**Background**

Operators of small-part assembly and light welding cells want to replace hand loading with a six-axis industrial robot arm. They run the arms in two shifts, repair them with their own fitters and pay for every stoppage. About 300 arms a year are needed, in the middle price class. The maker mills, turns, grinds, cuts and bends sheet, welds, paints and assembles. Its regular suppliers offer castings, forgings, extrusions, mouldings, heat treatment, gears, motors and electronics.

**Goals**

- Carry 5 kg at a reach of 948 mm, from the first axis to the wrist centre. The load's centre of mass lies up to 80 mm ahead of the tool face and 50 mm off its axis.
- Turn at 200 deg/s or more on the three main axes and 330 deg/s on the wrist axes.
- Swing at least 150 degrees to each side.
- Return to a taught point within 0.1 mm.
- Bring eight 24 V signal wires and a 4 mm air line at 6 bar to the wrist.
- Let fitters restore the axis zeros without a measuring rig.

**Constraints**

- Mass up to 50 kg, for a two-person lift.
- Floor or ceiling mounting on four M12 bolts at 180 by 160 mm, with two 8 mm locating pins 172 mm apart. The base and its connector fit within 320 by 220 mm.
- Tools fit six M4 screws on a 52 mm circle and one 5 mm pin.
- The controller has its own cabinet, runs on 220 V, and connects through one size 10B connector (flange 43 by 93 mm, screws at 32 by 83 mm).
- Protection to IP54.
- Every joint holds its position when power fails. Hard stops on the three main axes withstand the full torque of their drives.

# The design

**What the load asks of each axis**

1. **Worst static case.** The arm is stretched out level. I estimate the links, with drives, at 14.7 kg (upper arm), 4.8 kg (elbow), 4.3 kg (neck and fork) and 1.9 kg (wrist).
   - J2: 9.81 × (14.7×0.20 + 4.8×0.42 + 4.3×0.65 + 1.9×0.92 + 5×1.06) = 145 N m.
   - J3: 9.81 × (4.8×0.03 + 4.3×0.25 + 1.9×0.53 + 5×0.67) = 55 N m.
   - J4 and J5: 9.81 × (5×0.183 + 1.9×0.04) = 9.7 N m.
   - J6: 9.81 × 5 × 0.05 = 2.5 N m.
   - J1 carries no weight torque on a level mounting, only acceleration.

**Where the motors go, so that cables can pass the joints**

2. **Link lengths.** J2 lies 66 mm ahead of J1, the upper arm is 395 mm, and the forearm is 485 mm with a 40 mm offset: 66 + 395 + √(485² + 40²) = 948 mm.

3. **Belts beside hollow joints.** A motor in line with J2's reducer would be the simplest drive. The reducer ends near the arm's middle plane and the motor is 122 mm long, so it would pass right through the drum's other face, 65.5 mm from that plane. It would fill the space for the second bearing and the cables. The J2 and J3 motors therefore lie across the upper arm's web, with both belts under one cover. The J1 motor stands 75 mm behind its axis. A motor under J1 would fit in height but block the cable bore.

4. **Wrist motors near the wrist.** Motors at the elbow would need shafts and bevel gears through the forearm. They would save only 9.81 × 0.55 × (0.361 + 0.485) = 4.6 N m at J3, so the J5 motor sits in the fork and the J6 motor in the wrist.

5. **Two cheeks at shoulder and elbow.** A single-sided arm has fewer parts, but hangs on one reducer bearing, and its harness runs outside or has to share the reducer's bore with the input shaft. With two cheeks, a 60 × 78 × 10 mm ball bearing supports the second side and the harness passes through its 50 mm stub bore.

**Drives**

6. **Strain wave reducers** have almost no backlash, and the belts sit on their fast side. A belt play of 0.1 mm on J2's 31.8 mm pulley radius becomes 0.1/31.8/101 × 882 = 0.03 mm at the wrist.

| Axis | Load, N m | Reducer rating / driver's limit, N m | Motor through gearing at 70% efficiency, N m | Speed, deg/s | Motor, rpm |
|---|---|---|---|---|---|
| J1 | acceleration | 178 / 333 | 211 | 233 | 4,900 |
| J2 | 145 | 178 / 333 | 211 | 236 | 4,970 |
| J3 | 55 | 67 / 157 | 90 | 291 | 4,900 |
| J4 | 9.7 | 16 / 34 | 19 | 372 | 5,170 |
| J5 | 9.7 | 11 / 23 | 14 | 500 | 5,210 |
| J6 | 2.5 | 7.8 / 23 | 18 | 375 | 5,000 |

   The stretched arm has about 14.7×0.27² + 4.8×0.49² + 4.3×0.72² + 1.9×0.99² + 5×1.13² = 12.7 kg m² about J1. At 333 N m, leaving out the inertia of motor and gear, it reaches 233 deg/s in 4.07 × 12.7/333 = 0.16 s.

7. **Screwed outputs.** Twelve M5 screws on a 72 mm circle carry J1 and J2 by friction: 12 × 8 kN × 0.15 × 36 mm = 518 N m, against 333. A diamond pin only sets the angle, so it doesn't fight the centring pilot. J2's peak torque and the arm's weight tip J1 with 333 + 20 = 353 N m, which adds 4 × 353/(12 × 0.072) = 1.6 kN to the most loaded screw, against 8 kN of clamping.

**Links and covers**

8. **Sand-cast A356-T6 links.** A block for the base, 257 × 200 × 210 mm, would weigh about 29 kg, for a link of 9.8 kg with its motor. Die-casting tools for large cored housings are hard to repay at 300 a year. Sand casting asks for 1 degree of draft, 2 mm of stock on machined faces, and walls mostly of 4.5 to 6 mm. The cheeks and fork arms are milled inside, so their 1.5 mm running gaps lie between machined faces.

9. **Keeping water out.** Lip seals close J1, J4 and J5; the J1 lip runs on a hardened stainless ring. O-rings seal the J2 and J3 hubs and stubs. Stiff cast covers and the 4 mm connector plate press solid 1 mm NBR. Thin sheet lids would bow on that, so they get 1.5 mm closed-cell sponge, as does the 6 mm turret lid.

**A harness that twists instead of dragging**

10. **Free length at each joint.** The lines allow 360 degrees of twist per metre. J1 needs 170/360 = 472 mm and gets about 505 mm in a loop inside the base and up the J1 tube. J3, J5 and J4 need 347, 361 and 500 mm; they get about 373, 391 and 513 mm. A formed HDPE tray keeps the base loop off raw castings, and PP sheet lines the neck. Motor looms run unbroken from the base, which avoids moving connectors but makes harness replacement a long job.

**Stops that can be renewed**

11. **J1** has an M10 screw, 110 mm from the axis, that meets a cast boss. The force is 333/0.110 = 3.0 kN. With an 8 mm lever the screw sees about 455 MPa, against the 1,080 MPa yield of class 12.9. Its thread in the turret sees 3,030/(10 × 16) × (4 + 6 × 8/16) = 133 MPa and the boss about 50 MPa, against 165 MPa.

12. **J2 and J3** have soft steel pins and TPU buffers. Their forces are 333/0.0934 = 3.6 kN and 157/0.054 = 2.9 kN. Both pin seats see about 83 MPa, against 165 MPa yield. If the stretched arm's weight pushes the same way, they see 83 × (333 + 145)/333 = 119 MPa and 83 × (157 + 55)/157 = 112 MPa. The pins themselves see 3,570 × 10/170 = 210 MPa in J2's 12 mm waist and 2,910 × 6/98 = 178 MPa in J3's 10 mm pin, or 301 and 240 MPa with that weight. J2's C45 yields at about 305 MPa if normalised, and J3's steel has no stated yield. Before release, steels must be specified that yield at 320 to 400 MPa for J2 and 260 to 340 MPa for J3, so that the pins hold these loads but still bend before their seats yield.

**Making**

- Links and arm and fork covers: sand cast, milled, painted.
- Lids, gaskets and motor plates: laser cut. The plates are slotted for 3 mm of belt adjustment.
- Hubs, stubs, shafts, tubes and tool flange: turned, then drilled or milled where needed.
- Bought: motors with brakes and absolute encoders, reducers, belts, pulleys, bearings, seals, connectors, labels and fasteners.

**Assembly and service**

1. Build the turret with the J1 unit, set it on the base, then fit the J1 belt and motor from below.
2. Fit the J2 unit, hang the upper arm by its hub, and add the stub last, free of side load.
3. Fit the elbow likewise, then the J2 to J4 motors.
4. Add neck, fork and wrist body. Thread the harness, plug in the J6 motor and slide it in with its gear. Clamp each stretch untwisted at mid range.
5. Test earth and brakes, close the covers, stick on the belt labels and set the zeros: a 6 mm pin at J2, and a two-pin gauge in paired 3 mm marks at the other joints.

J2 and J3 motors and belts come out under the far arm cover, and J5's under the far fork cover. The encoder battery has its own side hatch and is changed yearly.

**Check against the brief**

- 5 kg at 948 mm: met on static torque. J5 is tightest, at 9.7 of 11 N m.
- Speeds: the gearing gives them; at full load they are to be tested. At 200 deg/s J2, lifting the stretched arm, needs 145 × 3.49/0.7 = 723 W of its 750 W; at 330 deg/s J4 and J5 each need 9.7 × 5.76/0.7 = 80 W of their 100 W. All three motors then run above the 3,000 rpm at which they give their rated torque and power (750 W/2.39 N m = 314 rad/s), so such lifts can only be short.
- Swing: met, ±170 degrees. Beyond 150 the controller limits J2 to −140 degrees, to clear the connector box.
- 0.1 mm return: to be tested.
- Wrist services: missed. The eight-pin socket and the 4 mm air fitting sit on the fork, about 200 mm behind the wrist centre, so the tool's own lines must bridge the wrist outside. Before release, either the buyer accepts outlets on the fork, or both lines must go on through J5 to the wrist body, where room for their outlets beside the J6 motor is still to be shown. The model still has both outlets on the fork.
- Zeros without a rig: met by the gauges.
- Mass: met on my link estimates, which add up to 45 of 50 kg. The specification says 43 kg, so the first arm must be weighed and that figure corrected.
- Base space: met, 287 by 200 mm over foot and connector, of 320 by 220 mm.
- Floor, tool and controller interfaces, and 220 V supply: met, with M12 holes at 180 × 160 mm and 8 mm pin holes 172 mm apart; six M4 threads on 52 mm and a 5 mm pin hole; a 43 × 93 mm connector flange with screws at 32 × 83 mm; and 220 V motors.
- Floor or ceiling use: the mounting fits both; harness life in both positions is to be tested.
- IP54: to be tested.
- Holding without power: brakes on all six motors; to be tested. On J1 to J5 the belt lies between brake and joint, so a broken belt, or taking out the motor, lets that joint go. The manual therefore has all five belts renewed every 8,000 hours, which is two years of two shifts (2 × 250 days × 16 hours); that they last so long is to be tested. The J1 and J4 belts run round the harness, so its lines must be freed first. Labels on the bottom lid (J1), the far arm cover (J2 and J3), the elbow's back lid (J4) and the far fork cover (J5) tell fitters to support the arm before they loosen belt or motor, and everyone to keep out from under it.
- Hard stops at full drive torque: met for J1 by the sums above; open for J2 and J3 until their pins are settled. They do not absorb a full-speed run-in; the controller must prevent it.
- 300 a year: the processes suit it. Price class: not costed; the parts list must be priced before release.
- Repair: the J1 motor and belt need the arm unbolted, for the belt every 8,000 hours. The foot pins bring it back to its place. This job and a harness change are long stoppages: both must be timed and put to the buyer, or else the base needs a side opening for the belt and the looms need couplings. The reducers' life in two shifts is still to be worked out from the duty cycle.

design.py (build123d, millimetres) builds the pieces and their assembly, and ends with product, the parts list, where each made piece names the folder of its shop programs. Part 1 of 5:

FILE: design.py
"""Six-axis industrial arm: 5 kg at a reach of 948 mm, 43 kg."""

import math
from functools import cache
from typing import NamedTuple

from build123d import *


# ---------------------------------------------------------------- axes and pose
J2_X, J2_Z = 66, 338  # the shoulder axis, ahead of J1 and above the floor
ARM = 395  # J2 to J3
OFFSET = 40  # J3 to the line of J4
FORE = 485  # J3 to the wrist centre, along J4
HAND = 96  # wrist centre to the tool face
LEAN, RISE = 19.5, 20.5
RANGES = {"J1": (-170, 170), "J2": (-145, 80), "J3": (-70, 180), "J4": (-180, 180), "J5": (-130, 130), "J6": (-360, 360)}
OVERRUN = 0.5  # degrees beyond each end of their ranges, where J2 and J3 meet their buffers
# With J1 beyond 150 to either side, the controller ends J2 at -140, clear of the connector box.
POSE = {"J1": 0, "J2": LEAN, "J3": RISE - LEAN, "J4": 0, "J5": 0, "J6": 0}
SPEEDS = {"J1": 233, "J2": 236, "J3": 291, "J4": 372, "J5": 500, "J6": 375}

# ---------------------------------------------------------------- common to all castings
# The seven links are A356 heat treated to T6, so that their threads and screw seats bear the reducers' tightening torques.
DRAFT = 1  # degrees
WALL = 6
STOCK = 2  # on faces that are machined
LEAD = 0.5  # lead-in chamfer of seats and spigots
EDGE_BREAK = 0.3  # of the cut edges that a hand meets; the programs cut it, and it is not drawn
FIT = 0.02  # off a shaft that slides into its seat
SLIP = 0.1  # off the spigots of hubs, stubs and fork, which find their place before their screws are tightened
PRESS = 0.01  # interference of a thin section bearing in its seat; it takes 0.007 of a C3 clearance of 0.015 or more
TUBE_PRESS, PIN_PRESS, SEAL_PRESS = 0.06, 0.03, 0.3  # of a cable tube's collar, of a stop pin or dowel, and of a seal's rubber case
GASKET, SQUEEZED = 1, 0.8  # rubber sheet, free and fitted
SPONGE = (1.5, 1)  # closed-cell sheet, likewise; a thin lid presses it all round without bowing
PITCH = {3: 0.5, 4: 0.7, 5: 0.8, 6: 1, 8: 1.25, 10: 1.5}
CLEAR = {3: 3.4, 4: 4.5, 5: 5.5, 6: 6.6}
SINK = {3: 6.5, 4: 8, 5: 9.5}  # counterbores for socket heads
MARK = (3, 2.5)  # one such hole on each side of a joint: a two-pin gauge drops into both at the joint's zero
# The J1 to J3 outputs are centred by their pilots, and carry their torque by the grip of twelve screws. One diamond pin clocks each: its lands look along the circle, so it doesn't fight the pilot.
DOWEL_L, DOWEL_SUNK, DOWEL_ANGLE = 14, 7, 15  # between the screws
DOWEL_UNDER = 0.05  # its lands are ground so much under its shank
DOWEL_LAND, DOWEL_WAIST = 0.2, 0.8  # width of a land, and of the diamond between them, in diameters
EARTH_BOSS, EARTH_THREAD = (11, 13), 7.5  # each link has a bare earth point with an M4 screw of its own
EARTH_WASHERS = {4: (4.3, 9, 0.8), 6: (6.4, 12, 1.6)}  # ISO 7089, on each earth lug
EARTH_SPRING, SPRING_CONE = (4.3, 9, 1), (0.3, 0.05)  # a conical washer under each earth screw, and its cone, free and fitted
STUD_SPRING = (6.1, 11.8, 1.6)  # a split washer under each nut of the earth stud

# ---------------------------------------------------------------- base
FOOT_L, FOOT_W, FOOT_H, FOOT_R, FOOT_EDGE = 220, 200, 18, 20, 2
BOLT_X, BOLT_Y, BOLT_HOLE, BOLT_FACE = 90, 80, 13, 26  # four M12 floor bolts
FOOT_PIN, FOOT_PIN_Y = (8, 8), 86  # two holes in the underside, for the pins that put the robot back in its place
BODY_L, BODY_W, BODY_BOW = 213, 192, 1500  # the body at the floor, and the radius of its sides there
BASE_R, BASE_H = 92, 210  # and at its round top
FLUTE_LOW, FLUTE_HIGH, FLUTE_EDGE = 21, 28.6, 7  # radius of the flute over each bolt, and of its edges
BLEND = 3  # where walls meet
BOX_BACK, BOX_HALF, BOX_EAVES, BOX_RIDGE, BOX_TOP = -147, 60, 150, 25, 183
BOX_BLEND, BOX_EDGE = 5, 7  # into the body, and round the back
STOP_BACK, STOP_HALF, STOP_TOP = -119, 8, 207  # the boss that ends J1's travel
DECK_LOW, DECK_TOP, DECK_BOSS, DECK_BORE = 177, 186, 106, 48  # carries the J1 reducer
DECK_GRIP = 13
DECK_TOOLING = 128  # circle of three holes by which the casting is screwed down for machining
J1_SEAL = (160, 175, 7)  # a slim section
J1_MOTOR_Z = 132
BASE_CLIP_AT, BASE_CLIP_TURN = (20, -46, 103), -30  # the screw of the harness's clip, which aims the bundle past J1's axis into its loop
TRAY_X, TRAY_FLOOR, TRAY_H, TRAY_WALL = 16, (78, 104, 22), 55, 1.6  # that loop lies in a tray on the bottom lid, clear of casting, motor and cell: its middle, and length, width and corner inside
TRAY_DRAFT, TRAY_BLEND, TRAY_TRIM = 3, 6, 3  # the blend rounds its floor and flares its rim, which is trimmed so far short of the full bend
TRAY_STUD, TRAY_STUDS = (4, 12), [(22, -34), (22, 0)]  # clinched into the lid, on the side where the loop stays high
TRAY_HOLE, TRAY_NUT = 5, (4, 7, 3.2, 5)  # the holes let the tray grow; a lock nut: thread, flats, height of the hexagon and over all
BASE_EARTH_AT = (42, -32, 125)
HATCH_Y, HATCH_Z, HATCH_WALL = 89, 68, 3  # the battery hatch on the far side, and the cast skin that is milled out of its opening
HATCH_FEED = 42  # half the width of a pad inside the wall, through which the foot feeds that hatch's frame as it freezes
J1_MARKS = (197, 218)  # heights on base and turret

# ---------------------------------------------------------------- turret
SKIRT_LOW, SKIRT_KNEE, SKIRT_TOP, SKIRT_TOP_R = 211, 232, 251, 70
J1_SEAT = 212  # the reducer's flange lies under this face
SPIGOT_LOW, SPIGOT_BORE, SPIGOT_D = 202, 149, 155
WEAR_PRESS, WEAR_LEAD = 0.08, (0.7, 2)  # the J1 seal runs on a hardened ring on this spigot: its interference, and its lead-in for the lip
LEDGE = 12  # under a large reducer's flange
TUBE_FLOOR = 262  # the J1 cable tube is pressed in above this
DRUM_R, DRUM_HALF = 78, 65.5
THROAT_HALF, THROAT_SLOPE = 48, 65  # the neck between skirt and drum, and its back's angle
RIB_X, RIB_T, RIB_FOOT, RIB_TOP = (-22, 13), 5, 66, 292
PAD_X, PAD_Z, PAD_H, PAD_R = 30, 237, 17, 98
PAD_BOSS = (14, 17)  # behind each of its threads; it runs down to the J1 ledge, which feeds it as it freezes
NOSE_X, NOSE_R, NOSE_ROOT, NOSE_LEAN = 110, 10, 22, 4
TURRET_EARTH_AT = (22, -97, -14)  # under the lid
STOP_LUG = [(-22, -STOCK), (10, -STOCK, 2), (11, 29, 3), (-18, 46)]  # as cast, from where the buffer touches it: outward along its flank, and into it
LUG_LEAN, LUG_FLANK, LUG_CUTTER, LUG_FLOOR = 25, (-6, 18), 12, 43  # the flank leans back from the radius, and is milled: from and to, with this cutter, down to this y
LUG_ROOTS, LUG_TOP = (14, 46), 62  # from the middle plane: where the front and the rear lug begin, and where both end
ZERO_DEEP = 8

# ---------------------------------------------------------------- upper arm
ARM_HALF, GAP_HALF, CHEEK = 90, 67, 75  # to the rim, to a cheek's inner face, to its floor
ELBOW_R, ARM_FRONT, ARM_BACK, RIM = 64, 26, -88, 5
WAIST, WAIST_R = (135, 265), 60  # the hollow of the front edge
BOW = ((262, 330), (72, 220))  # where the back's two bows begin, and their radii
WEB_LOW, WEB_TOP, WEB_LIP, WEB_HEEL, WEB_CORNER, CHEEK_EDGE = 107, 290, 138, 118, 18, 4
WEB_TOE, WEB_BROW, WEB_CHEST = 1, 6, 246  # the web's front corners slope back to these x, clear of the turret's nose and, from this height, of the turning neck
LIP_BLEND, CHEST_BLEND = [(32, 162), (23, WEB_LIP, 30)], [(20.5, WEB_CHEST, 120), (34, 180)]  # both slopes sweep out into the front
COVER_H, COVER_SIDE, COVER_EDGE, COVER_FLAT, COVER_BOW = 22, 15, 7, 50, 150  # height at middle and edge, edge radius, width and radius of the crown
COVER_WALL, COVER_SEAT, COVER_NOTCH = 3.2, 95, 9
ARM_SCREWS = [(63, -35), (22, 124), (22, 277), (52, 423), (-59, 388), (-81.5, 288), (-83, 135), (-73.5, 11)]
EYE_R, EYE_AT, EYE_HOLE = 7, (1, -82), 6  # at J2's zero a gauge pin goes through it into a reamed hole in the turret's front lug
# The buffers of J2 and J3 hold the drives' peak torques. In a harder crash the soft pins bend before their seats yield, and are driven out and renewed.
# A move at full speed is stopped by the controller's limits: the ranges leave the buffers only 2 to 3.5 degrees of travel.
STOP_PIN, STOP_PIN_AT, STOP_BOSS = (16, 24), (16, 92), (28, 88)  # its shank is pressed flush into a boss of the near cheek
STOP_BUFFER, STOP_HEAD = (12, 25, 18), (13.5, 2.5)  # a sleeve of 95 Shore A that meets the turret's two lugs, and the pin's head that keeps it on
J3_PIN, J3_PIN_R, J3_BOSS, J3_GROOVE = (10, 30), 54, (24, 87), (11.5, 9.5)  # pressed in likewise; it runs in a groove of the elbow's hub
J3_BUFFER, J3_BUFFER_R, BUFFER_PRESS = (16, 9), 52, 0.2  # a plug of 60 Shore D, pressed into a pocket at each end of that groove
J3_MARK_ANGLE, J3_MARKS = 135, (60.5, 72.5)  # y on hub and far cheek
MOTOR_SEAT, MOTOR_X = 68, -33  # both motors lie across the web
WEB_TOOLING = [(-73, 249), (6, 249), (15.5, 200)]  # holes in the motors' wall, by which the casting is screwed down for machining
OUTPUT_Y = 64  # output face of the J2 and J3 reducers
ARM_BELT_Y = 93
CLIP_Y, CLIP_SPOTS, ARM_EARTH_AT = 79, [(0, 88), (-46.5, 316)], (-55, 88)  # where the harness is clamped, guided and earthed
CLIP_LEAN = 8  # the lower clip is swung back about J2, clear of the stop pin's boss

# ---------------------------------------------------------------- elbow and neck
NECK_HALF, NECK_HIGH, NECK_CHAMFER, NECK_EDGE = 55, 49, 20.5, 6
ELBOW_FRONT, ELBOW_BACK, ELBOW_LOW, HUB_R = 91.5, -70, -58, 63.5
HUB_WALL = 15  # on the side of the groove
CHIN_X, CHIN_SLOPE, CHIN_HALF = 66, 68, 30  # the motor box under the elbow
ROOF_X, ROOF_SLOPE = -4, 37
BAR_X, BAR_W, BAR_HALF, BAR_UP, BAR_BLEND = (29, 69), 13, 43, 2, 2  # two bars with tapped ends, for valves and brackets
POCKETS, POCKET_END, POCKET_Y = [(29, 8, 21), (0, -8, 4.5), (0, -24.5, -11.5)], 76, 41  # each from x, and from z to z; the top one is kept short of the cable room behind it
LOW_POCKET = [(30, 11.5), (77, 11.5), (81, 0), (72, -8), (30, -8)]
J4_SEAT, J4_WALL, J4_MOTOR_X, J4_MOTOR_Y, J4_BELT_X = 87, 10, 29, -18.5, 47.5
NECK_BACK, NECK_L = 92.5, 120.5
NECK_HOLES = (23, 93)
NECK_THREAD, NECK_BOSS = 7.5, (11, 13)  # these holes are blind, in bosses, so that no water gets in
NECK_WEB, NECK_FLANGE, NECK_BORE, NECK_PILOT, NECK_PCD = 10, 12, 46, 72, 57
NECK_LIP = (20, 2)  # the J4 cable tube is pressed against it: bore, thickness
SLIP_SHEET, SLIP_PLAY = 0.5, 0.2  # a sleeve and two discs of it keep the harness's loop off the neck's raw casting
NECK_LINER_ARC, NECK_DISC_BORE = 357, 48
NECK_DOWEL = (4, 10)  # clocks the fork
J4_MARK = 8  # from the seam, on elbow and neck
ELBOW_CLIP_AT, ELBOW_CLIP_SLOPE, ELBOW_CLIP_LEAN = (-4, -23, 20), 45, 15  # the bundle's middle in its clip and how it climbs there, all leant so that the screw looks at the back lid
ELBOW_EARTH_AT = (35, -47, -19)  # under the sloping lid
J4_SEAL = (64, 80, 7)

# ---------------------------------------------------------------- fork and wrist
SEAM = 0.5
FORK_BACK = NECK_BACK + NECK_L + SEAM - FORE
FORK_FULL, FORK_TAPER, FORK_R, FORK_HALF, FORK_GAP, FORK_FLOOR = -205, -83, 43, 53, 37.5, 43
FORK_COVER_BACK, FORK_COVER_HIGH, FORK_RIM, FORK_WALL = -239, 39, 4, 4.5
FORK_CROWN = [(-243, 58.5, 1), (-192, 68, 9), (8, 68, 9), (46, 60.5, 4)]  # x, top of the crown, its fall at the edge
FORK_SCREWS = [(x, s * z) for x, z in ((-224, 38), (-83, 43), (17, 34.5)) for s in (1, -1)]
FORK_COVER_WALL, FORK_COVER_SEAT, FORK_COVER_SINK = 3, 57.3, 9.5
FORK_CAP = (68, 8)  # pressed flush into the hole through which the fork is screwed on
FORK_THROAT = 7  # chamfer of the two edges that the tool flange nears at the ends of J5's range
FORK_POST_Y, FORK_CLIP_AT, FORK_EARTH_AT = 49, (-62, 12.5), (-62, -22)  # under the near cover
J5_MARKS, J6_MARK = (31, 40.5), 45  # y on wrist and fork, and x on the wrist's block
FORK_PAD, FORK_WASHER = (69, 3), (5.3, 10, 1)  # a faced pad inside the fork's flange, and the hardened washers of the screws on it
GRIP_BORE, GRIP, GRIP_SLIT = 44, (45.5, 8), 0.4  # a rubber insert that holds the harness in the fork's flange
OUTLET_X, OUTLET_UP, HATCH_X, HATCH_SUNK = -206, 4, -207, 5
J5_MOTOR_Y, J5_BELT_Y, J5_OUTPUT_Y, J5_GRIP = 36, 55.5, 28, 4
WRIST_R, WRIST_HALF, BLOCK, BLOCK_CHAMFER, BLOCK_X = 42, 36, 33, 5, 50
TAIL_X, TAIL_HIGH = -60, 27  # holds the J6 motor
WRIST_EARTH_AT, WRIST_EARTH_FACE = (-47.5, -16, -16), 10  # behind that motor, in reach through the front bore
J5_SEAL = (52, 62, 5)  # a slim section
J6_PILOT, J6_PILOT_L = 56, 4
J6_FLANGE, J6_BARREL, J6_END, J6_SEAMS, J6_BOSS = 7.5, 60, 32.5, (20, 24, 27.5), 40  # from the block's face
J6_SCREWS = [(s * u, t * v) for u, v in ((28.5, 21.5), (21.5, 28.5)) for s in (1, -1) for t in (1, -1)]
TOOL_D, TOOL_T, TOOL_BORE, TOOL_PCD, TOOL_FIX_PCD, TOOL_PIN = 63, 9, 10, 52, 27, 5
TOOL_THREAD, TOOL_PIN_DEEP = 5, 6  # blind, so that nothing reaches the screw heads behind the flange
NOSE_PLUG = (8, 1, 8)  # closes the J6 unit's output: thread, pitch, length


# ---------------------------------------------------------------- bought units, all
class Reducer(NamedTuple):
    """A strain wave unit on its own crossed roller bearing. Its flange seats on z = 0, its output looks up."""
    title: str
    od: float
    flange: float
    pcd: float
    count: int
    screw: int
    body: float
    depth: float
    out_z: float
    length: float
    bore: float
    shaft: float
    out_d: float
    out_pcd: float
    out_count: int
    out_screw: int
    in_d: float
    in_pcd: float
    in_screw: int
    grams: tuple

    @property
    def low(self):
        return self.out_z + 1 - self.length


SIZE_32 = Reducer("strain wave reducer, high-torque hollow unit 32, 100 to 1, 178 N m, bore 36", 147, 11, 132, 12, 5, 115, 32.5, 25, 65.5, 36, 44, 97, 72, 12, 5, 54, 45, 4, (3060, 900, 400))
SIZE_25 = Reducer("strain wave reducer, hollow unit 25, 100 to 1, 67 N m, bore 29", 115, 9, 102, 12, 4, 90, 27.5, 21, 55.5, 29, 35, 76, 57, 12, 4, 42, 35.5, 3, (1428, 420, 200))
SIZE_17 = Reducer("strain wave reducer, hollow unit 17, 50 to 1, 16 N m, bore 19", 84, 7, 74, 12, 3, 64, 28.5, 20, 56.5, 19, 24, 54, 40, 12, 3, 32, 25.5, 3, (680, 200, 120))
FLAT_17 = Reducer("strain wave reducer, flat unit 17, 50 to 1, 11 N m, shaft 8", 67, 4, 60, 8, 3, 52, 5, 15, 34, 0, 8, 42, 32, 8, 3, 0, 0, 0, (225, 103, 12))
NOSE_14 = "strain wave reducer, square-flange unit 14, 80 to 1, 7.8 N m"
PILOT = 2  # how deep an output is centred
INPUT_THREAD, BACK_THREAD = 4.5, 6
J6_OUT = HAND - BLOCK_X - TOOL_T + PILOT


class Motor(NamedTuple):
    """An AC servo motor with brake and encoder. Its flange face is z = 0, its shaft looks up."""
    title: str
    frame: float
    flange: float
    pilot: float
    pcd: float
    count: int
    screw: int
    shaft: float
    shaft_l: float
    key: tuple  # width, height over the shaft
    lengths: tuple  # stator, brake, encoder
    cap: float
    plug: float  # how far its sockets stand out from the axis
    grams: tuple  # stator, rotor, brake, encoder


MOTOR_750 = Motor("AC servo motor 80 mm, 750 W, 220 V, 2.39 N m, 24 V brake, absolute encoder", 80, 8, 70, 90, 4, 6, 19, 35, (6, 2.5), (72, 28, 22), 52, 39, (1450, 600, 600, 100))
MOTOR_400 = Motor("AC servo motor 60 mm, 400 W, 220 V, 1.27 N m, 24 V brake, absolute encoder", 60, 7, 50, 70, 4, 5, 14, 30, (5, 2), (70, 28, 22), 38, 30, (850, 320, 360, 70))
# The smallest motor's shaft stands in the J6 gear's grease, so it is bought with an oil seal. The lip is not drawn
MOTOR_100 = Motor("AC servo motor 40 mm, 100 W, 220 V, 0.32 N m, 24 V brake, absolute encoder, swivelling twin socket, shaft with oil seal", 40, 6, 30, 46, 2, 4, 8, 25, (3, 1.2), (48, 26, 18), 34, 26.5, (290, 90, 130, 40))
PLUG_W = 12
SOCKET_HEAD, SOCKET_DEEP = (18, 6.5), 7  # of the smallest motor: width and height, and the depth of its two sockets


class Plug(NamedTuple):
    """One of the two plugs of the smallest motor. Neither nose goes into the other's socket, and one behind the other they pass the J4 tube beside the looms."""
    title: str
    body: tuple
    nose: tuple
    aside: float


MOTOR_PLUGS = {"Power plug": Plug("motor power plug, keyed and latched, with cable clamp, 4 crimp contacts at 3 mm, 250 V 3 A", (8, 6, 14), (6.4, 4.8), -4.3),
               "Signal plug": Plug("encoder and brake plug, keyed and latched, with cable clamp, 9 crimp contacts at 1.25 mm, 30 V 1 A", (8, 5, 14), (7, 3), 4.3)}


class Form(NamedTuple):
    """A round-tooth belt and the grooves that it runs in."""
    name: str
    pitch: float
    width: float
    back: float
    land: float
    depth: float
    groove: float
    rim: float
    hub: float
    screw: tuple

    @property
    def half(self):
        """From the belt's middle to the outside of a pulley's rim."""
        return self.width / 2 + 1 + self.rim


HTD_5M = Form("HTD 5M", 5, 15, 1.17, 0.57, 2.16, 3.2, 1.5, 8, (5, 6))
HTD_3M = Form("HTD 3M", 3, 9, 0.85, 0.38, 1.28, 2, 1, 6, (3, 4))


class Belt(NamedTuple):
    form: Form
    small: int  # teeth at the motor
    large: int  # teeth at the reducer
    teeth: int

    @property
    def radii(self):
        return [n * self.form.pitch / (2 * math.pi) for n in (self.small, self.large)]

    @property
    def span(self):
        """The distance between the pulleys' axes."""
        (r1, r2), length = self.radii, self.teeth * self.form.pitch
        half = (length - math.pi * (r1 + r2)) / 4
        return half + math.sqrt(half ** 2 - (r2 - r1) ** 2 / 2)

    @property
    def slant(self):
        return math.asin((self.radii[0] - self.radii[1]) / self.span)

    @property
    def phases(self):
        """How the two pulleys are turned, so that their grooves take the teeth."""
        top, run = 90 - math.degrees(self.slant), self.span * math.cos(self.slant) / self.form.pitch
        return top + 180 / self.small, top - (0.5 - run) % 1 * 360 / self.large


BELTS = {"J1": Belt(HTD_5M, 32, 40, 66), "J2": Belt(HTD_5M, 32, 40, 102), "J3": Belt(HTD_5M, 30, 30, 90), "J4": Belt(HTD_3M, 24, 40, 79), "J5": Belt(HTD_3M, 24, 30, 110)}
MOTORS = {"J1": MOTOR_750, "J2": MOTOR_750, "J3": MOTOR_400, "J4": MOTOR_100, "J5": MOTOR_100, "J6": MOTOR_100}
END_SINK, END_WASHER = (21, 6), (5.3, 20, 3)  # under a large pulley's end screw
J1_BELT_Z = 157
ARM_BEARING, WRIST_BEARING = (60, 78, 10), (40, 52, 7)  # 6812-2RS and 6808-2RS
PLUG_FLANGE, PLUG_BODY, PLUG_SCREWS = (43, 93), (35, 65), (32, 83)  # the controller's connector, size 10B
PLUG_AT, EARTH_AT, AIR_AT = (8, 88), (-31, 82), (-31, 29)  # on the connector plate: y, z; the air inlet is raised, so that its nut clears the opening's rim
BOARD_L, BOARD_W, BOARD_T, BOARD_CORNER, BOARD_UP = 60, 32, 1.6, 2, 10  # the battery board
BOARD_HOLES, BOARD_PLUG = [(-25.5, 11.5), (25.5, 11.5)], (12, 11.5)
CELL_Y, CELL_HOLE, CELL_HOLES = -6.2, 2.64, (23.24, 6)  # the holder of one AA cell, and its two screws
STANDOFF = (4.2, 12, 5)  # clinched into the battery hatch: barrel, length, blind thread
PORT, PORT_NUT, PORT_SEAL = (8, 0.75), (10, 2.5), (8.2, 12, GASKET)  # thread, nut and sealing washer of the air fittings and the user socket
BONDED_SEAL = (6.7, 8.25, 11, 1, 0.15)  # one on each side of the earth stud's lug: inside of lip and ring, outside, thickness, and how far the lip stands out
LUGS = {4: (8, 1.6, 14), 6: (10, 1.3, 17)}  # ring terminals of the earth leads, by screw: width, thickness, reach
LUG_TUBE = (2.6, 4.2, 7)
STAR_WASHER, EARTH_NUT = (6.4, 11, 0.7), (6, 10, 5.2)  # the washer lies under the earth stud's first nut, where it bites through the paint
BAND_W, BAND_T, LINER = 12, 0.8, 1.5  # of all P-clips
CLIP_LEGS = 2 * BAND_T + 0.2


class Clip(NamedTuple):
    """A rubber-lined P-clip, by the bundle that it holds."""
    bundle: float

    @property
    def up(self):
        """From its seat to the bundle's middle."""
        return self.bundle / 2 + BAND_T + LINER

    @property
    def reach(self):
        """From the bundle's middle to its screw."""
        return self.bundle / 2 + 7.5


CLIP, SMALL_CLIP, LEAD_CLIP = Clip(16), Clip(13), Clip(8)
BUSH = (23.5, 10, 28, 2)  # holds the bundle in the top of the J1 tube: across, length, flange, its thickness
END_BUSH, BUSH_NOSE_R = (10, 2.5, 0.8), 1.8  # snaps over a cable tube's free end: length on the tube, nose, wall
BUSH_BARB, BUSH_SLIT = (0.35, 1.5), 2  # on each of its fingers: how deep it catches, and its lead-in
J4_MOUTH_R = 3  # where the harness bends out of the J4 tube into its loop
TUBE_GROOVE = (7.5, 10, 0.5)  # for the barbs: from and to, from the tube's end, and depth
COUPLING = (8.5, 24)  # a keyed plug and socket in the user line, slim enough to pass the J4 tube beside the looms
TRUNK_BEND, LOOP_BEND = 25, 35  # of the bundle's middle: in the arm, and in the base's loop
BELT_LABEL, FORK_LABEL_X = (44, 32, 0.2), -60  # a warning on each cover over a belt, which alone keeps the brake's hold on its joint


# ---------------------------------------------------------------- turned pieces, all
class Hub(NamedTuple):
    """Joins a reducer's output to the upper arm's far cheek."""
    unit: Reducer
    body: float
    od: float
    pcd: float
    dish: float
    grip: float


class Stub(NamedTuple):
    """Carries a joint's second bearing, and the harness through its bore."""
    bearing: tuple
    body: float
    body_l: float
    od: float
    flange: float
    bore: float
    pcd: float
    count: int
    screw: int


class Tube(NamedTuple):
    """Lines a reducer's spinning bore."""
    od: float
    bore: float
    length: float
    collar: float
    collar_l: float
    fingers: int  # of its end bush
    shoulder: float = 0  # across the flange under the collar, which squares a long tube


J2_HUB, J3_HUB = Hub(SIZE_32, 104, 129, 116, 84, 9), Hub(SIZE_25, 82, 104, 93, 68, 10.5)
HUB_FLANGE, HUB_GRIP, HUB_DISH = 9, 4, 5
ARM_STUB = Stub(ARM_BEARING, 65, CHEEK - DRUM_HALF - 0.5, 90, 5, 50, 78, 6, 5)
WRIST_STUB = Stub(WRIST_BEARING, 43, FORK_FLOOR - WRIST_HALF - 0.5, 62, 3, 33, 54, 4, 3)
J1_TUBE, J4_TUBE, TUBE_FLANGE = Tube(26, 23, 149, 30, 8, 12, 35), Tube(17, 14, 89, 27, 6.5, 8), 2
GUARD_OD, GUARD_BORE, GUARD_L, GUARD_FLANGE, GUARD_PCD, GUARD_CAP = 63, 56, 19.5, (80, 3), 71, (58, 7)  # shuts the J2 input's spinning flange off from the harness
SHAFT_FLANGE, SHAFT_LAND, SHAFT_WAIST, SHAFT_END, SHAFT_KEY = 4, 24, 22, 14, (5, 5, 16)
SLEEVE_BORE, SLEEVE_END, SLEEVE_KEY, CIRCLIP = 28, 35, (5, 3, 20), (33, 1.5, 42)
CORD, CORD_GROOVE = 1.5, (2.2, 1.15)  # O-rings of hubs and stubs: groove width and depth


# ================================================================ helpers
ABOVE = (Align.CENTER, Align.CENTER, Align.MIN)
TO_FAR, TO_NEAR, TO_FRONT, OVER = Rot(-90, 0, 0), Rot(90, 0, 0), Plane.YZ.location, Rot(180, 0, 0)
TAN = math.tan(math.radians(DRAFT))


def polar(r, degrees):
    return r * math.cos(math.radians(degrees)), r * math.sin(math.radians(degrees))


def ring(d, count, start=0):
    return [polar(d / 2, start + 360 * k / count) for k in range(count)]


def corners_of(a, b):
    return [(s * a, t * b) for s, t in ((1, 1), (-1, 1), (-1, -1), (1, -1))]


def on(frame, spots, z=0, under=False):
    """Places on a frame's plane; each looks up, or down if under."""
    return [frame * Pos(u, v, z) * (OVER if under else Pos()) for u, v in spots]


def beside(y, spots):
    """Places (x, z) on a face that looks away from the middle plane."""
    return [Pos(x, y, z) * (TO_FAR if y > 0 else TO_NEAR) for x, z in spots]


def lifted(spots, z):
    return [spot * Pos(0, 0, z) for spot in spots]


def wrapped(circles, grow=0):
    """The face inside a band laid anticlockwise round circles (x, y, r); a negative r is a hollow."""
    circles = [(Vector(x, y), r + grow) for x, y, r in circles]
    runs = []
    for (a, ra), (b, rb) in zip(circles, circles[1:] + circles[:1]):
        normal = (b - a).normalized().rotate(Axis.Z, -math.degrees(math.acos((ra - rb) / (b - a).length)))
        runs.append((a + normal * ra, b + normal * rb))
    edges = []
    for before, run in zip(runs[-1:] + runs, runs):
        if (run[0] - before[1]).length > 1e-6:
            edges.append(Edge.make_tangent_arc(before[1], before[1] - before[0], run[0]))
        edges.append(Edge.make_line(*run))
    return Face(Wire(edges))


def rounded(corners, grow=0):
    """The face inside corners (x, y) or (x, y, radius), anticlockwise, moved out by grow."""
    circles = []
    for before, here, after in zip(corners[-1:] + corners, corners, corners[1:] + corners[:1]):
        p, r = Vector(here[:2]), here[2] if len(here) > 2 else 0
        a, b = (p - Vector(before[:2])).normalized(), (Vector(after[:2]) - p).normalized()
        side, mitre = math.copysign(1, a.cross(b).Z), (a + b).cross(Vector(0, 0, 1)) / (1 + a.dot(b))
        r = side * max(r + side * grow, 2) if r else 0
        circles.append((*tuple(p + mitre * (grow - r))[:2], r))
    return wrapped(circles)


def oblong(u0, u1, v0, v1, r=0):
    return [(u1, v0, r), (u1, v1, r), (u0, v1, r), (u0, v0, r)]


def slab(face, frame, z0, z1):
    return Solid.extrude(face.moved(frame * Pos(0, 0, z0)), Plane(frame).z_dir * (z1 - z0))


def drawn(shape, half):
    """A side outline shape(grow), drawn to both sides of the parting with draft."""
    with BuildPart() as part:
        for y in (half, -half):
            loft([shape(half * TAN).moved(TO_NEAR), shape(0).moved(Pos(0, y, 0) * TO_NEAR)], ruled=True)
    return part.part


def round_bar(frame, d, z0, z1):
    return Solid.make_cylinder(d / 2, abs(z1 - z0)).moved(frame * Pos(0, 0, min(z0, z1)))


def turned(profile):
    """A section of points (r, z), turned about z."""
    with BuildPart() as part:
        with BuildSketch(Plane.XZ):
            Polygon(*profile, align=None)
        revolve(axis=Axis.Z)
    return part.part


class Holes(NamedTuple):
    """kind: drill and ream go through; pin is reamed and blind; sink has a flat floor; seat is a fitted bore with a lead-in; tap is blind, nut goes through."""
    kind: str
    spots: list
    d: float
    depth: float
    above: float = 0  # what is cut away over the mouth


def pilot_depth(holes):
    return holes.depth + (1 if holes.kind == "pin" else 3 * PITCH[holes.d])


def marks(*spots):
    return Holes("sink", list(spots), *MARK, 1)


def dowel_spots(unit):
    return [polar(unit.out_pcd / 2, DOWEL_ANGLE)]


def earth_holes(spot, face=EARTH_BOSS[0] + 1):
    return {"earth face": Holes("sink", [spot], face, 0, STOCK + 1), "earth thread": Holes("tap", [spot], 4, EARTH_THREAD)}


def cut(groups):
    """Cuts groups of holes in the piece that is being built."""
    for holes in (holes for holes in groups.values() if holes.spots):
        r, deep, up = holes.d / 2, holes.depth, holes.above
        wall = [(r, -deep), (r, up)]
        if holes.kind == "seat":
            wall = [(r, -deep), (r, -LEAD), (r + LEAD, 0)]
        if holes.kind in ("tap", "pin"):
            core = r - (0.1 if holes.kind == "pin" else PITCH[holes.d] / 2)
            wall = [(core, -pilot_depth(holes)), (core, -deep), *wall]
        tool = turned([(0, wall[0][1]), *wall, (0, wall[-1][1])])
        add([tool.moved(spot) for spot in holes.spots], mode=Mode.SUBTRACT)


def threads(spots, d, depth):
    """The tapped holes of a bought piece."""
    return [{"male": False, "d": d, "pitch": PITCH[d], "from": point(s), "to": point(s * Pos(0, 0, -depth))} for s in spots]


def point(place):
    return [round(v, 3) + 0 for v in place.position]


def way(place, sign=1):
    return [round(sign * v, 5) + 0 for v in Plane(place).z_dir]


# ================================================================ where things are
ARM_AT = Pos(J2_X, 0, J2_Z) * Rot(0, -LEAN, 0)
ELBOW_AT = ARM_AT * Pos(0, 0, ARM) * Rot(0, LEAN - RISE, 0)
NECK_AT = ELBOW_AT * Pos(NECK_BACK, 0, OFFSET)
WRIST_AT = ELBOW_AT * Pos(FORE, 0, OFFSET)

# Reducers and motors, each in the frame of its link
J1_UNIT = Pos(0, 0, J1_SEAT) * OVER
J2_UNIT = Pos(0, OUTPUT_Y - SIZE_32.out_z, 0) * TO_FAR
J3_UNIT = Pos(0, OUTPUT_Y - SIZE_25.out_z, 0) * TO_FAR
J4_UNIT = Pos(J4_SEAT, 0, OFFSET) * TO_FRONT
J5_UNIT = Pos(0, FORK_FLOOR, 0) * TO_NEAR
J6_UNIT = Pos(BLOCK_X, 0, 0) * TO_FRONT
SHOULDER, ELBOW_END = Pos(J2_X, 0, J2_Z), Pos(0, 0, ARM)
J1_OUT = J1_SEAT - SIZE_32.out_z
J4_OUT = J4_SEAT + SIZE_17.out_z - NECK_BACK  # in the neck
J1_TUBE_AT, J4_TUBE_AT = Pos(0, 0, TUBE_FLOOR + J1_TUBE.collar_l), TO_FRONT * Pos(0, 0, J4_OUT + NECK_WEB - NECK_LIP[1])  # the second in the neck

# A clip's place lies on its seat, at the screw; the bundle passes along y, on the side of x
BASE_CLIP = Pos(*BASE_CLIP_AT) * Rot(0, 0, BASE_CLIP_TURN) * OVER
ARM_CLIPS = beside(-CLIP_Y, [(x - CLIP.reach, z) for x, z in CLIP_SPOTS])
ARM_CLIPS[0] = Rot(0, -CLIP_LEAN, 0) * ARM_CLIPS[0]
ELBOW_CLIP = Rot(0, -ELBOW_CLIP_LEAN, 0) * Pos(*ELBOW_CLIP_AT) * Rot(ELBOW_CLIP_SLOPE, 0, 0) * Plane((SMALL_CLIP.up, 0, SMALL_CLIP.reach), (0, 0, -1), (-1, 0, 0)).location
FORK_CLIP = beside(-FORK_POST_Y, [FORK_CLIP_AT])[0] * Rot(0, 0, 90) * Pos(-LEAD_CLIP.reach, 0, 0)
MOTOR_AT = {
    "J1": Pos(-BELTS["J1"].span, 0, J1_MOTOR_Z),
    "J2": Pos(MOTOR_X, MOTOR_SEAT, math.sqrt(BELTS["J2"].span ** 2 - MOTOR_X ** 2)) * TO_FAR,
    "J3": Pos(MOTOR_X, MOTOR_SEAT, ARM - math.sqrt(BELTS["J3"].span ** 2 - MOTOR_X ** 2)) * TO_FAR,
    "J4": Pos(J4_MOTOR_X, J4_MOTOR_Y, OFFSET - math.sqrt(BELTS["J4"].span ** 2 - J4_MOTOR_Y ** 2)) * TO_FRONT,
    "J5": Pos(-BELTS["J5"].span, J5_MOTOR_Y, 0) * TO_FAR,
    "J6": Pos(BLOCK_X - J6_PILOT_L, 0, 0) * TO_FRONT}
PLUG_TURN = {"J1": -90, "J2": -90, "J3": -90, "J4": 0, "J5": 90, "J6": 90}  # which side a motor's sockets are on
HEAD_TURN = {"J4": 90, "J5": 0, "J6": 0}  # how far a socket head is swivelled from looking along the shaft


def motor_holes(axis):
    return ring(MOTORS[axis].pcd, MOTORS[axis].count, 45 + PLUG_TURN[axis])


class Plate(NamedTuple):
    """A motor's plate, which slides in its slots to tighten the belt."""
    corners: list
    t: float
    slots: list
    along: float
    screw: int
    hung: bool  # it hangs under its seat, and is screwed from the motor's side


J1_POSTS = [(BELTS["J1"].span + x, y) for x in (-15, -52) for y in (46, -46)]
SLOT_TRAVEL = 3
PLATES = {
    "J1": Plate([(-41, -41, 5), (0, -41, 5), (12, -53, 5), (68, -53, 5), (68, -34, 3), (44, -22, 8), (44, 22, 8), (68, 34, 3), (68, 53, 5), (12, 53, 5), (0, 41, 5), (-41, 41, 5)], 6, J1_POSTS, 0, 5, True),
    "J2": Plate([(-41, -43, 4), (-31, -54.5, 4), (31, -54.5, 4), (41, -43, 4), (41, 43, 4), (31, 54.5, 4), (-31, 54.5, 4), (-41, 43, 4)], 6, corners_of(22, 47), 90, 5, False),
    "J3": Plate(oblong(-45, 45, -30, 30, 5), 5, corners_of(38, 14), 90, 5, False),
    "J4": Plate([(-20, -20, 2), (32, -20, 3), (32, -6, 3), (21, 6, 4), (21, 22, 3), (-8, 22, 3), (-13, 33, 3), (-25, 33, 3), (-25, 16, 3), (-20, 8, 4)], 4, [(26.5, -12.5), (-18.5, 25.5)], 90, 4, True),
    "J5": Plate(oblong(-23, 23, -33, 33, 5), 4, corners_of(12, 27), 0, 4, False)}


def plate_seats(axis):
    plate = PLATES[axis]
    return on(MOTOR_AT[axis], plate.slots, plate.t * plate.hung, plate.hung)


class Lid(NamedTuple):
    """A sheet lid on a gasket. Its frame lies on the seat and looks out."""
    frame: Location
    corners: list
    rim: float
    screws: list
    screw: int
    t: float = 2
    sunk: float = 0
    holes: tuple = ()  # (u, v, d) or a list of corners
    gasket: tuple = SPONGE
    land: float = 1.5  # the cast frame reaches so far beyond the lid's edge; round a deep recess, by a whole wall


def facing(x, z, degrees):
    """A frame on a sloping face: u across the robot, v up the slope."""
    nx, nz = polar(1, degrees)
    return Plane((x, 0, z), (0, -1, 0), (nx, 0, nz)).location


LID_GAP = 0.5  # round a lid in its recess
PANEL_T, PANEL_SUNK = 4, 5  # the connector plate bears the controller's cable, so it is thick and lies on solid rubber
PANEL_AT = facing(BOX_BACK + PANEL_SUNK, 0, 180)
PANEL_SOCKET, PANEL_EARTH, PANEL_AIR = [(-y, z) for y, z in (PLUG_AT, EARTH_AT, AIR_AT)]
PANEL_PLUG, PANEL_CUT = [[(PANEL_SOCKET[0] + u, PANEL_SOCKET[1] + v) for u, v in corners_of(wide / 2, long / 2)] for wide, long in (PLUG_SCREWS, PLUG_BODY)]
PORT_HOLE, OUTLET_SPOTS = PORT[0] + 0.3, [(8, 0), (-8, 0)]
BACK_X, BACK_Z = polar(DRUM_R - 0.5 - STOCK, 90 + THROAT_SLOPE)
LIDS = {
    "Bottom lid": Lid(Pos(0, 0, 5.5) * OVER, [(-133, -54, 12), (-76, -54, 10), (-66, -72, 12), (74, -72, 22), (74, 72, 22), (-66, 72, 12), (-76, 54, 10), (-133, 54, 12)], 10,
                      [(x, s * y) for x, y in ((-128, 32), (-88, 49), (-5, 67), (69, 40)) for s in (1, -1)], 4, sunk=5.5,
                      holes=[(TRAY_X + x, -y, TRAY_STUD[0]) for x, y in TRAY_STUDS]),
    "Connector plate": Lid(PANEL_AT, oblong(-50, 50, 9, 147, 10), 11, [(u, v) for u in (-44.5, 44.5) for v in (18, 58, 98, 138)] + [(0, 14.5), (0, 141.5)], 4, PANEL_T, PANEL_SUNK, gasket=(GASKET, SQUEEZED), land=LID_GAP + WALL,
                           holes=([(*corner, 2) for corner in PANEL_CUT], (*PANEL_EARTH, CLEAR[6]), (*PANEL_AIR, PORT_HOLE), *[(*spot, CLEAR[4]) for spot in PANEL_PLUG])),
    "Battery hatch": Lid(Plane((0, HATCH_Y, HATCH_Z), (-1, 0, 0), (0, 1, 0)).location, oblong(-42, 42, -29, 29, 12), 9, corners_of(27, 24.5), 4, sunk=6.5, land=LID_GAP + WALL,
                         holes=[(*spot, STANDOFF[0]) for spot in BOARD_HOLES]),
    "Turret lid": Lid(facing(J2_X + BACK_X, J2_Z + BACK_Z, 90 + THROAT_SLOPE), oblong(-44, 44, -119, -22, 8), 12, [(u, v) for u in (-38, 38) for v in (-108, -33)], 4, t=6, sunk=STOCK),
    "Elbow lid": Lid(facing(ROOF_X, OFFSET + NECK_HIGH, 90 + ROOF_SLOPE), [(-54, -75, 4), (54, -75, 4), (54, -35, 6), (34, -1, 6), (-34, -1, 6), (-54, -35, 6)], 11,
                     [(s * u, v) for u, v in ((48.5, -69), (48, -38), (28, -6.5)) for s in (1, -1)] + [(0, -69)], 3),
    "Elbow back lid": Lid(facing(ELBOW_BACK, 0, 180), oblong(-54, 54, ELBOW_LOW + 1, 39, 5), 8, [(u, v) for u in (-50, 50) for v in (-48, -9, 30)] + [(0, -53), (0, 35)], 3),
    "Fork hatch": Lid(Pos(HATCH_X, 0, HATCH_SUNK - NECK_HIGH) * OVER, oblong(-30, 30, -38, 38, 8), 8, corners_of(26, 27), 3, sunk=HATCH_SUNK, land=LID_GAP + FORK_WALL),
    "Outlet plate": Lid(Pos(OUTLET_X, 0, NECK_HIGH + OUTLET_UP), oblong(-24, 24, -17, 17, 5), 7, corners_of(20, 13), 3, t=1.5,
                        holes=[(*spot, PORT_HOLE) for spot in OUTLET_SPOTS])}
LID_FRAME, LID_THREAD = 10, 6.5  # thickness of the casting round an opening, and the depth of its threads

# Earth points, each in the frame of its link; the lug's barrel lies along x
BASE_EARTH = Pos(*BASE_EARTH_AT) * OVER * Rot(0, 0, 90)
TURRET_EARTH = LIDS["Turret lid"].frame * Pos(*TURRET_EARTH_AT) * Rot(0, 0, 90)
ARM_EARTH = beside(-CLIP_Y, [ARM_EARTH_AT])[0] * Rot(0, 0, 90)
ELBOW_EARTH = LIDS["Elbow lid"].frame * Pos(*ELBOW_EARTH_AT) * Rot(0, 0, 180)
FORK_EARTH = beside(-FORK_POST_Y, [FORK_EARTH_AT])[0] * Rot(0, 0, 180)
WRIST_EARTH = Pos(*WRIST_EARTH_AT) * TO_FRONT * Rot(0, 0, 112)


def lid_holes(name):
    lid = LIDS[name]
    return Holes("tap", on(lid.frame, lid.screws), lid.screw, LID_THREAD)


def lid_opening(name, out=STOCK + 6):
    lid = LIDS[name]
    return slab(rounded(lid.corners, -lid.rim), lid.frame, -LID_FRAME - 3, out)


def lid_frame(name):
    lid = LIDS[name]
    return slab(rounded(lid.corners, lid.land), lid.frame, -LID_FRAME, lid.sunk + 1)


def lid_recess(name):
    lid = LIDS[name]
    return slab(rounded(lid.corners, LID_GAP), lid.frame, 0, lid.sunk + 3)


# ================================================================ base
BOLTS = corners_of(BOLT_X, BOLT_Y)

BASE_HOLES = {
    "tooling holes": Holes("drill", on(Pos(), ring(DECK_TOOLING, 3, 180), DECK_TOP), CLEAR[5], DECK_TOP - DECK_LOW),
    "floor bolt faces": Holes("sink", on(Pos(), BOLTS, FOOT_H), BOLT_FACE, 1.6, 2),
    "floor bolt holes": Holes("drill", on(Pos(), BOLTS, under=True), BOLT_HOLE, FOOT_H),
    "foot pin holes": Holes("pin", on(Pos(), [(0, FOOT_PIN_Y), (0, -FOOT_PIN_Y)], under=True), *FOOT_PIN),
    "seal seat": Holes("seat", [Pos(0, 0, BASE_H)], J1_SEAL[1], J1_SEAL[2]),
    "deck boss": Holes("sink", [Pos(0, 0, J1_OUT + PILOT)], DECK_BOSS + 4, 0, STOCK + 1),
    "output pilot": Holes("seat", [Pos(0, 0, J1_OUT + PILOT)], SIZE_32.out_d + FIT, PILOT),
    "output screw faces": Holes("sink", on(Pos(), ring(SIZE_32.out_pcd, SIZE_32.out_count), J1_OUT - DECK_GRIP, True), 12, 0, STOCK + 0.5),
    "output screw holes": Holes("drill", on(Pos(), ring(SIZE_32.out_pcd, SIZE_32.out_count), J1_OUT), CLEAR[5], DECK_GRIP),
    "output dowel hole": Holes("ream", on(J1_UNIT, dowel_spots(SIZE_32), SIZE_32.out_z, True), SIZE_32.out_screw + FIT, DECK_GRIP + STOCK),
    "motor post faces": Holes("sink", plate_seats("J1"), 20, 0, STOCK + 1),
    "motor plate threads": Holes("tap", plate_seats("J1"), 5, 12),
    "clip post face": Holes("sink", [BASE_CLIP], 20, 0, STOCK + 1),
    "clip thread": Holes("tap", [BASE_CLIP], 5, 10),
    **earth_holes(BASE_EARTH),
    "zero mark": marks(*beside(BASE_R + 0.3, [(0, J1_MARKS[0])])),
    "bottom lid threads": lid_holes("Bottom lid"),
    "battery hatch threads": lid_holes("Battery hatch"),
    "connector plate threads": lid_holes("Connector plate")}


def base_section(z, inset):
    """Four bowed sides with a flute at each corner; at the top they have become one circle."""
    t = (z + STOCK) / (BASE_H + 2 * STOCK)
    bow, flute, edge = 1 / ((1 - t) / BODY_BOW + t / BASE_R), FLUTE_LOW + (FLUTE_HIGH - FLUTE_LOW) * t, FLUTE_EDGE * (1 + 2 * t ** 3)
    bolt, spots = Vector(BOLT_X, BOLT_Y), []
    for out, size, turn in ((Vector(1, 0), BODY_L, -1), (Vector(0, 1), BODY_W, 1)):
        centre = out * (size / 2 * (1 - t) + BASE_R * t - bow)
        gap = (bolt - centre).length
        angle = math.degrees(math.acos((gap ** 2 + (bow - edge) ** 2 - (flute + edge) ** 2) / (2 * gap * (bow - edge))))
        normal = (bolt - centre).normalized().rotate(Axis.Z, turn * angle)
        spots += [centre + normal * (bow - inset), bolt + (centre + normal * (bow - edge) - bolt).normalized() * (flute + inset)][::-turn]
        if turn < 0:
            heading = Vector(normal.Y, normal.X)
    spots = [(x * p.X, y * p.Y, z) for x, y in corners_of(1, 1) for p in spots[::x * y]]
    edges = []
    for a, b in zip(spots[-1:] + spots, spots):
        edges.append(Edge.make_tangent_arc(a, edges[-1] % 1 if edges else heading, b))
    return Face(Wire(edges))


def base_body(inset, low):
    """The fluted body and the box behind it."""
    half, eaves = BOX_HALF - inset, BOX_EAVES - inset / 2
    gable = [(half, low), (half - TAN * eaves, eaves, 12), (BOX_RIDGE - inset / 2, BOX_TOP - inset, 12)]
    back = BOX_BACK + inset - STOCK * (not inset)
    with BuildPart() as body:
        loft([base_section(low + (BASE_H + STOCK - low) * k / 5, inset) for k in range(6)])
        add(slab(rounded(gable + [(-c[0], *c[1:]) for c in gable[::-1]]), TO_FRONT, back, -BASE_R / 2))
        if not inset:
            fillet([e for e in body.edges(Select.NEW) if (e @ 0.5).Z > 0], BOX_BLEND)
            fillet([e for e in body.edges().group_by(Axis.X)[0] if (e @ 0.5).Z > 0], BOX_EDGE)
    return body.part


@cache
def base_skin():
    with BuildPart() as skin:
        with BuildSketch(Plane.XY.offset(-STOCK)):
            RectangleRounded(FOOT_L, FOOT_W, FOOT_R)
        extrude(amount=FOOT_H + STOCK, taper=DRAFT)
        fillet(skin.edges().group_by(Axis.Z)[-1], FOOT_EDGE)
        add(base_body(0, -STOCK))
        fillet([e for e in skin.edges(Select.NEW) if abs((e @ 0.5).Z - FOOT_H) < 0.1 and (e @ 0.5).X > FOOT_EDGE - FOOT_L / 2], BLEND / 2)
        with BuildSketch(Plane.XY.offset(BOX_TOP - 2)):
            add(rounded(oblong(STOP_BACK, WALL / 2 - BASE_R, -STOP_HALF, STOP_HALF, 3)))
        extrude(amount=STOP_TOP - BOX_TOP + 2, taper=DRAFT)
        fillet([e for e in skin.edges() if abs((e @ 0.5).Z - STOP_TOP) < 0.01 and (e @ 0.5).X < -BASE_R - BLEND], FOOT_EDGE)
    return skin.part


@cache
def base_room():
    with BuildPart() as room:
        add(base_body(WALL, LIDS["Bottom lid"].sunk + LID_FRAME))
        add(round_bar(Pos(), 2 * BASE_R, DECK_LOW, BASE_H + 2 * STOCK), mode=Mode.SUBTRACT)
        add(round_bar(Pos(), J1_SEAL[1] - 2 * STOCK, DECK_TOP, BASE_H + STOCK + 6))
        add(round_bar(Pos(), DECK_BOSS, DECK_TOP - 1, J1_OUT + PILOT + STOCK), mode=Mode.SUBTRACT)
        add(round_bar(Pos(), SIZE_32.out_pcd + 18, J1_OUT - DECK_GRIP - STOCK, DECK_LOW + 1), mode=Mode.SUBTRACT)
        add(round_bar(Pos(), DECK_BORE, DECK_LOW - 10, DECK_TOP + 10))
        add([round_bar(spot, 13, STOCK, spot.position.Z - DECK_LOW - 1) for spot in plate_seats("J1") + [BASE_CLIP]], mode=Mode.SUBTRACT)
        add(round_bar(BASE_EARTH, EARTH_BOSS[0], STOCK, BASE_EARTH_AT[2] - DECK_LOW - 1), mode=Mode.SUBTRACT)
        add([lid_frame("Connector plate"), lid_frame("Battery hatch")], mode=Mode.SUBTRACT)
        add(slab(rounded(oblong(-HATCH_FEED, HATCH_FEED, -HATCH_Z, 0)), LIDS["Battery hatch"].frame, -LID_FRAME, LID_FRAME), mode=Mode.SUBTRACT)
        add([lid_opening("Connector plate"), lid_opening("Bottom lid", 12), lid_opening("Battery hatch", -HATCH_WALL)])
    return room.part


def make_base():
    with BuildPart() as base:
        add(base_skin())
        add(base_room(), mode=Mode.SUBTRACT)
        add(slab(rounded(oblong(BOX_BACK, FOOT_L, -FOOT_W, FOOT_W)), Pos(), 0, BASE_H), mode=Mode.INTERSECT)
        add([*[lid_recess(name) for name in ("Bottom lid", "Connector plate", "Battery hatch")], lid_opening("Battery hatch")], mode=Mode.SUBTRACT)
        cut(BASE_HOLES)
    return base.part


# ================================================================ turret
J2_SEAT = SHOULDER * J2_UNIT
DRUM_DEEP = DRUM_HALF - J2_SEAT.position.Y
PAD_SPOTS = [spot for side in (1, -1) for spot in beside(side * (PAD_R - 6.5), [(-PAD_X, PAD_Z), (PAD_X, PAD_Z)])]
TUBE_SEAT = on(Pos(), [(0, 0)], TUBE_FLOOR, True)
TURRET_HOLES = {
    "J1 flange recess": Holes("sink", on(Pos(), [(0, 0)], SPIGOT_LOW, True), SPIGOT_BORE, J1_SEAT - SPIGOT_LOW),
    "J1 seat": Holes("seat", [J1_UNIT], SIZE_32.body + FIT, LEDGE + 0.5),
    "J1 flange threads": Holes("nut", on(J1_UNIT, ring(SIZE_32.pcd, SIZE_32.count)), 5, LEDGE),
    "tube face": Holes("sink", TUBE_SEAT, J1_TUBE.shoulder + 3, 0, STOCK),
    "tube seat": Holes("seat", TUBE_SEAT, J1_TUBE.collar, J1_TUBE.collar_l + 0.5),
    "stop thread": Holes("tap", on(Pos(), [(NOSE_X, 0)], SKIRT_LOW, True), 10, 19),
    "J2 flange recess": Holes("sink", beside(DRUM_HALF, [(J2_X, J2_Z)]), SPIGOT_BORE, DRUM_DEEP),
    "J2 seat": Holes("seat", [J2_SEAT], SIZE_32.body + FIT, LEDGE + 0.5),
    "J2 flange threads": Holes("nut", on(J2_SEAT, ring(SIZE_32.pcd, SIZE_32.count)), 5, LEDGE),
    "bearing seat": Holes("seat", beside(-DRUM_HALF, [(J2_X, J2_Z)]), ARM_BEARING[1] - PRESS, ARM_BEARING[2]),
    "pad faces": Holes("sink", PAD_SPOTS, 8, 0, 5),
    "pad threads": Holes("tap", PAD_SPOTS, 6, 9),
    "J2 zero pin hole": Holes("pin", [SHOULDER * spot for spot in beside(-LUG_TOP, [EYE_AT])], EYE_HOLE, ZERO_DEEP),
    "zero mark": marks(*beside(BASE_R, [(0, J1_MARKS[1])])),
    **earth_holes(TURRET_EARTH),
    "lid threads": lid_holes("Turret lid")}
BEARING_BOSS = ARM_BEARING[1] + 14, ARM_BEARING[2] + 3.5


def skirt(inset, low):
    with BuildPart() as part:
        with BuildSketch(Plane.XZ):
            add(rounded([(0, low), (BASE_R - inset, low), (BASE_R - inset, SKIRT_KNEE + 6 - inset / 2, 18 - inset), (SKIRT_TOP_R + 8 - inset / 2, SKIRT_TOP - inset, 14 - inset), (0, SKIRT_TOP + 3 - inset)]))
        revolve(axis=Axis.Z)
    return part.part


def throat(inset):
    """The leaning neck: its back is tangent to the drum, its front goes on from the skirt."""
    low = SKIRT_TOP - 15
    top_x, top_z = polar(DRUM_R - inset - 0.5, 90 + THROAT_SLOPE)
    run = (J2_Z + top_z - low) / math.tan(math.radians(THROAT_SLOPE))
    side = [(J2_X + top_x - run, low), (BASE_R + 5, low), (BASE_R + 5, J2_Z), (J2_X + top_x, J2_Z + top_z)]
    with BuildPart() as part:
        add(drawn(lambda grow: rounded(side, grow), THROAT_HALF - inset))
        add(round_bar(Pos(), 2 * (BASE_R - inset - 1), low - 2, J2_Z + DRUM_R), mode=Mode.INTERSECT)
        if not inset:
            fillet([e for e in part.edges() if abs((e @ 0.5).Y) > THROAT_HALF - 0.1 and low + 1 < (e @ 0.5).Z < J2_Z], BLEND)
    return part.part


def nose(z):
    """The plan of the nose that carries the stop screw."""
    tip = NOSE_X - (z - SKIRT_LOW) * math.tan(math.radians(NOSE_LEAN))
    x, y = polar(BASE_R + NOSE_ROOT - 1, 18)
    return wrapped([(BASE_R - 17, 4 - THROAT_HALF, 1), (x, -y, -NOSE_ROOT), (tip, 0, NOSE_R), (x, y, -NOSE_ROOT), (BASE_R - 17, THROAT_HALF - 4, 1)]).moved(Pos(0, 0, z))


def lug_place(side):
    """Where the buffer touches the front (-1) or rear (1) lug, just beyond that end of J2's range."""
    angle = math.degrees(math.atan2(STOP_PIN_AT[1], STOP_PIN_AT[0])) + RANGES["J2"][side > 0] + side * OVERRUN
    return SHOULDER * TO_NEAR * Rot(0, 0, angle) * Pos(math.hypot(*STOP_PIN_AT), 0) * Rot(0, 0, side * LUG_LEAN) * Pos(0, side * STOP_BUFFER[1] / 2)


def stop_lug(side, y):
    """A lug's plan, so far from the middle plane."""
    return rounded([(u, side * v, *r) for u, v, *r in STOP_LUG[::side]], (LUG_TOP - y) * TAN).moved(lug_place(side) * Pos(0, 0, y))


@cache
def turret_skin():
    with BuildPart() as pads:
        with BuildSketch() as bone:
            add(wrapped([(PAD_X, 0, PAD_H / 2), (PAD_X - 13, PAD_H + 6, -PAD_H), (13 - PAD_X, PAD_H + 6, -PAD_H), (-PAD_X, 0, PAD_H / 2), (13 - PAD_X, -PAD_H - 6, -PAD_H), (PAD_X - 13, -PAD_H - 6, -PAD_H)]))
        for spot in beside(SKIRT_TOP_R, [(0, PAD_Z)]) + beside(-SKIRT_TOP_R, [(0, PAD_Z)]):
            extrude(bone.face().moved(spot), amount=PAD_R + 1 - SKIRT_TOP_R, dir=Plane(spot).z_dir, taper=DRAFT)
        add(round_bar(Pos(), 2 * PAD_R, SKIRT_LOW, SKIRT_TOP), mode=Mode.INTERSECT)
        fillet([e for e in pads.edges() if min(math.hypot(v.X, v.Y) for v in (e @ 0, e @ 0.5)) > PAD_R - 0.1], 1.5)
    with BuildPart() as skin:
        add(skirt(0, SKIRT_LOW - STOCK))
        for part in (throat(0), pads.part):
            add(part)
            fillet(skin.edges(Select.NEW), BLEND)
        add(drawn(lambda grow: Face(Wire.make_circle(DRUM_R + grow)).moved(Pos(J2_X, J2_Z)), DRUM_HALF + STOCK))
        loft([nose(SKIRT_LOW - STOCK), nose(J2_Z - DRUM_R / 2)], ruled=True)
        add(round_bar(Pos(), SPIGOT_D + 2 * STOCK, SPIGOT_LOW - STOCK, SKIRT_LOW))
        for side, root in zip((-1, 1), LUG_ROOTS):
            loft([stop_lug(side, y) for y in (root, LUG_TOP)], ruled=True)
        for x in RIB_X:
            plans = [[(x + s * RIB_T / 2, -s * half, 2), (x + s * (RIB_T / 2 + half * TAN), 0), (x + s * RIB_T / 2, s * half, 2)] for half in (RIB_FOOT, THROAT_HALF - 3) for s in (1, -1)]
            loft([rounded(plans[0] + plans[1]).moved(Pos(0, 0, SKIRT_TOP - 4)), rounded(plans[2] + plans[3]).moved(Pos(0, 0, RIB_TOP))], ruled=True)
    return skin.part
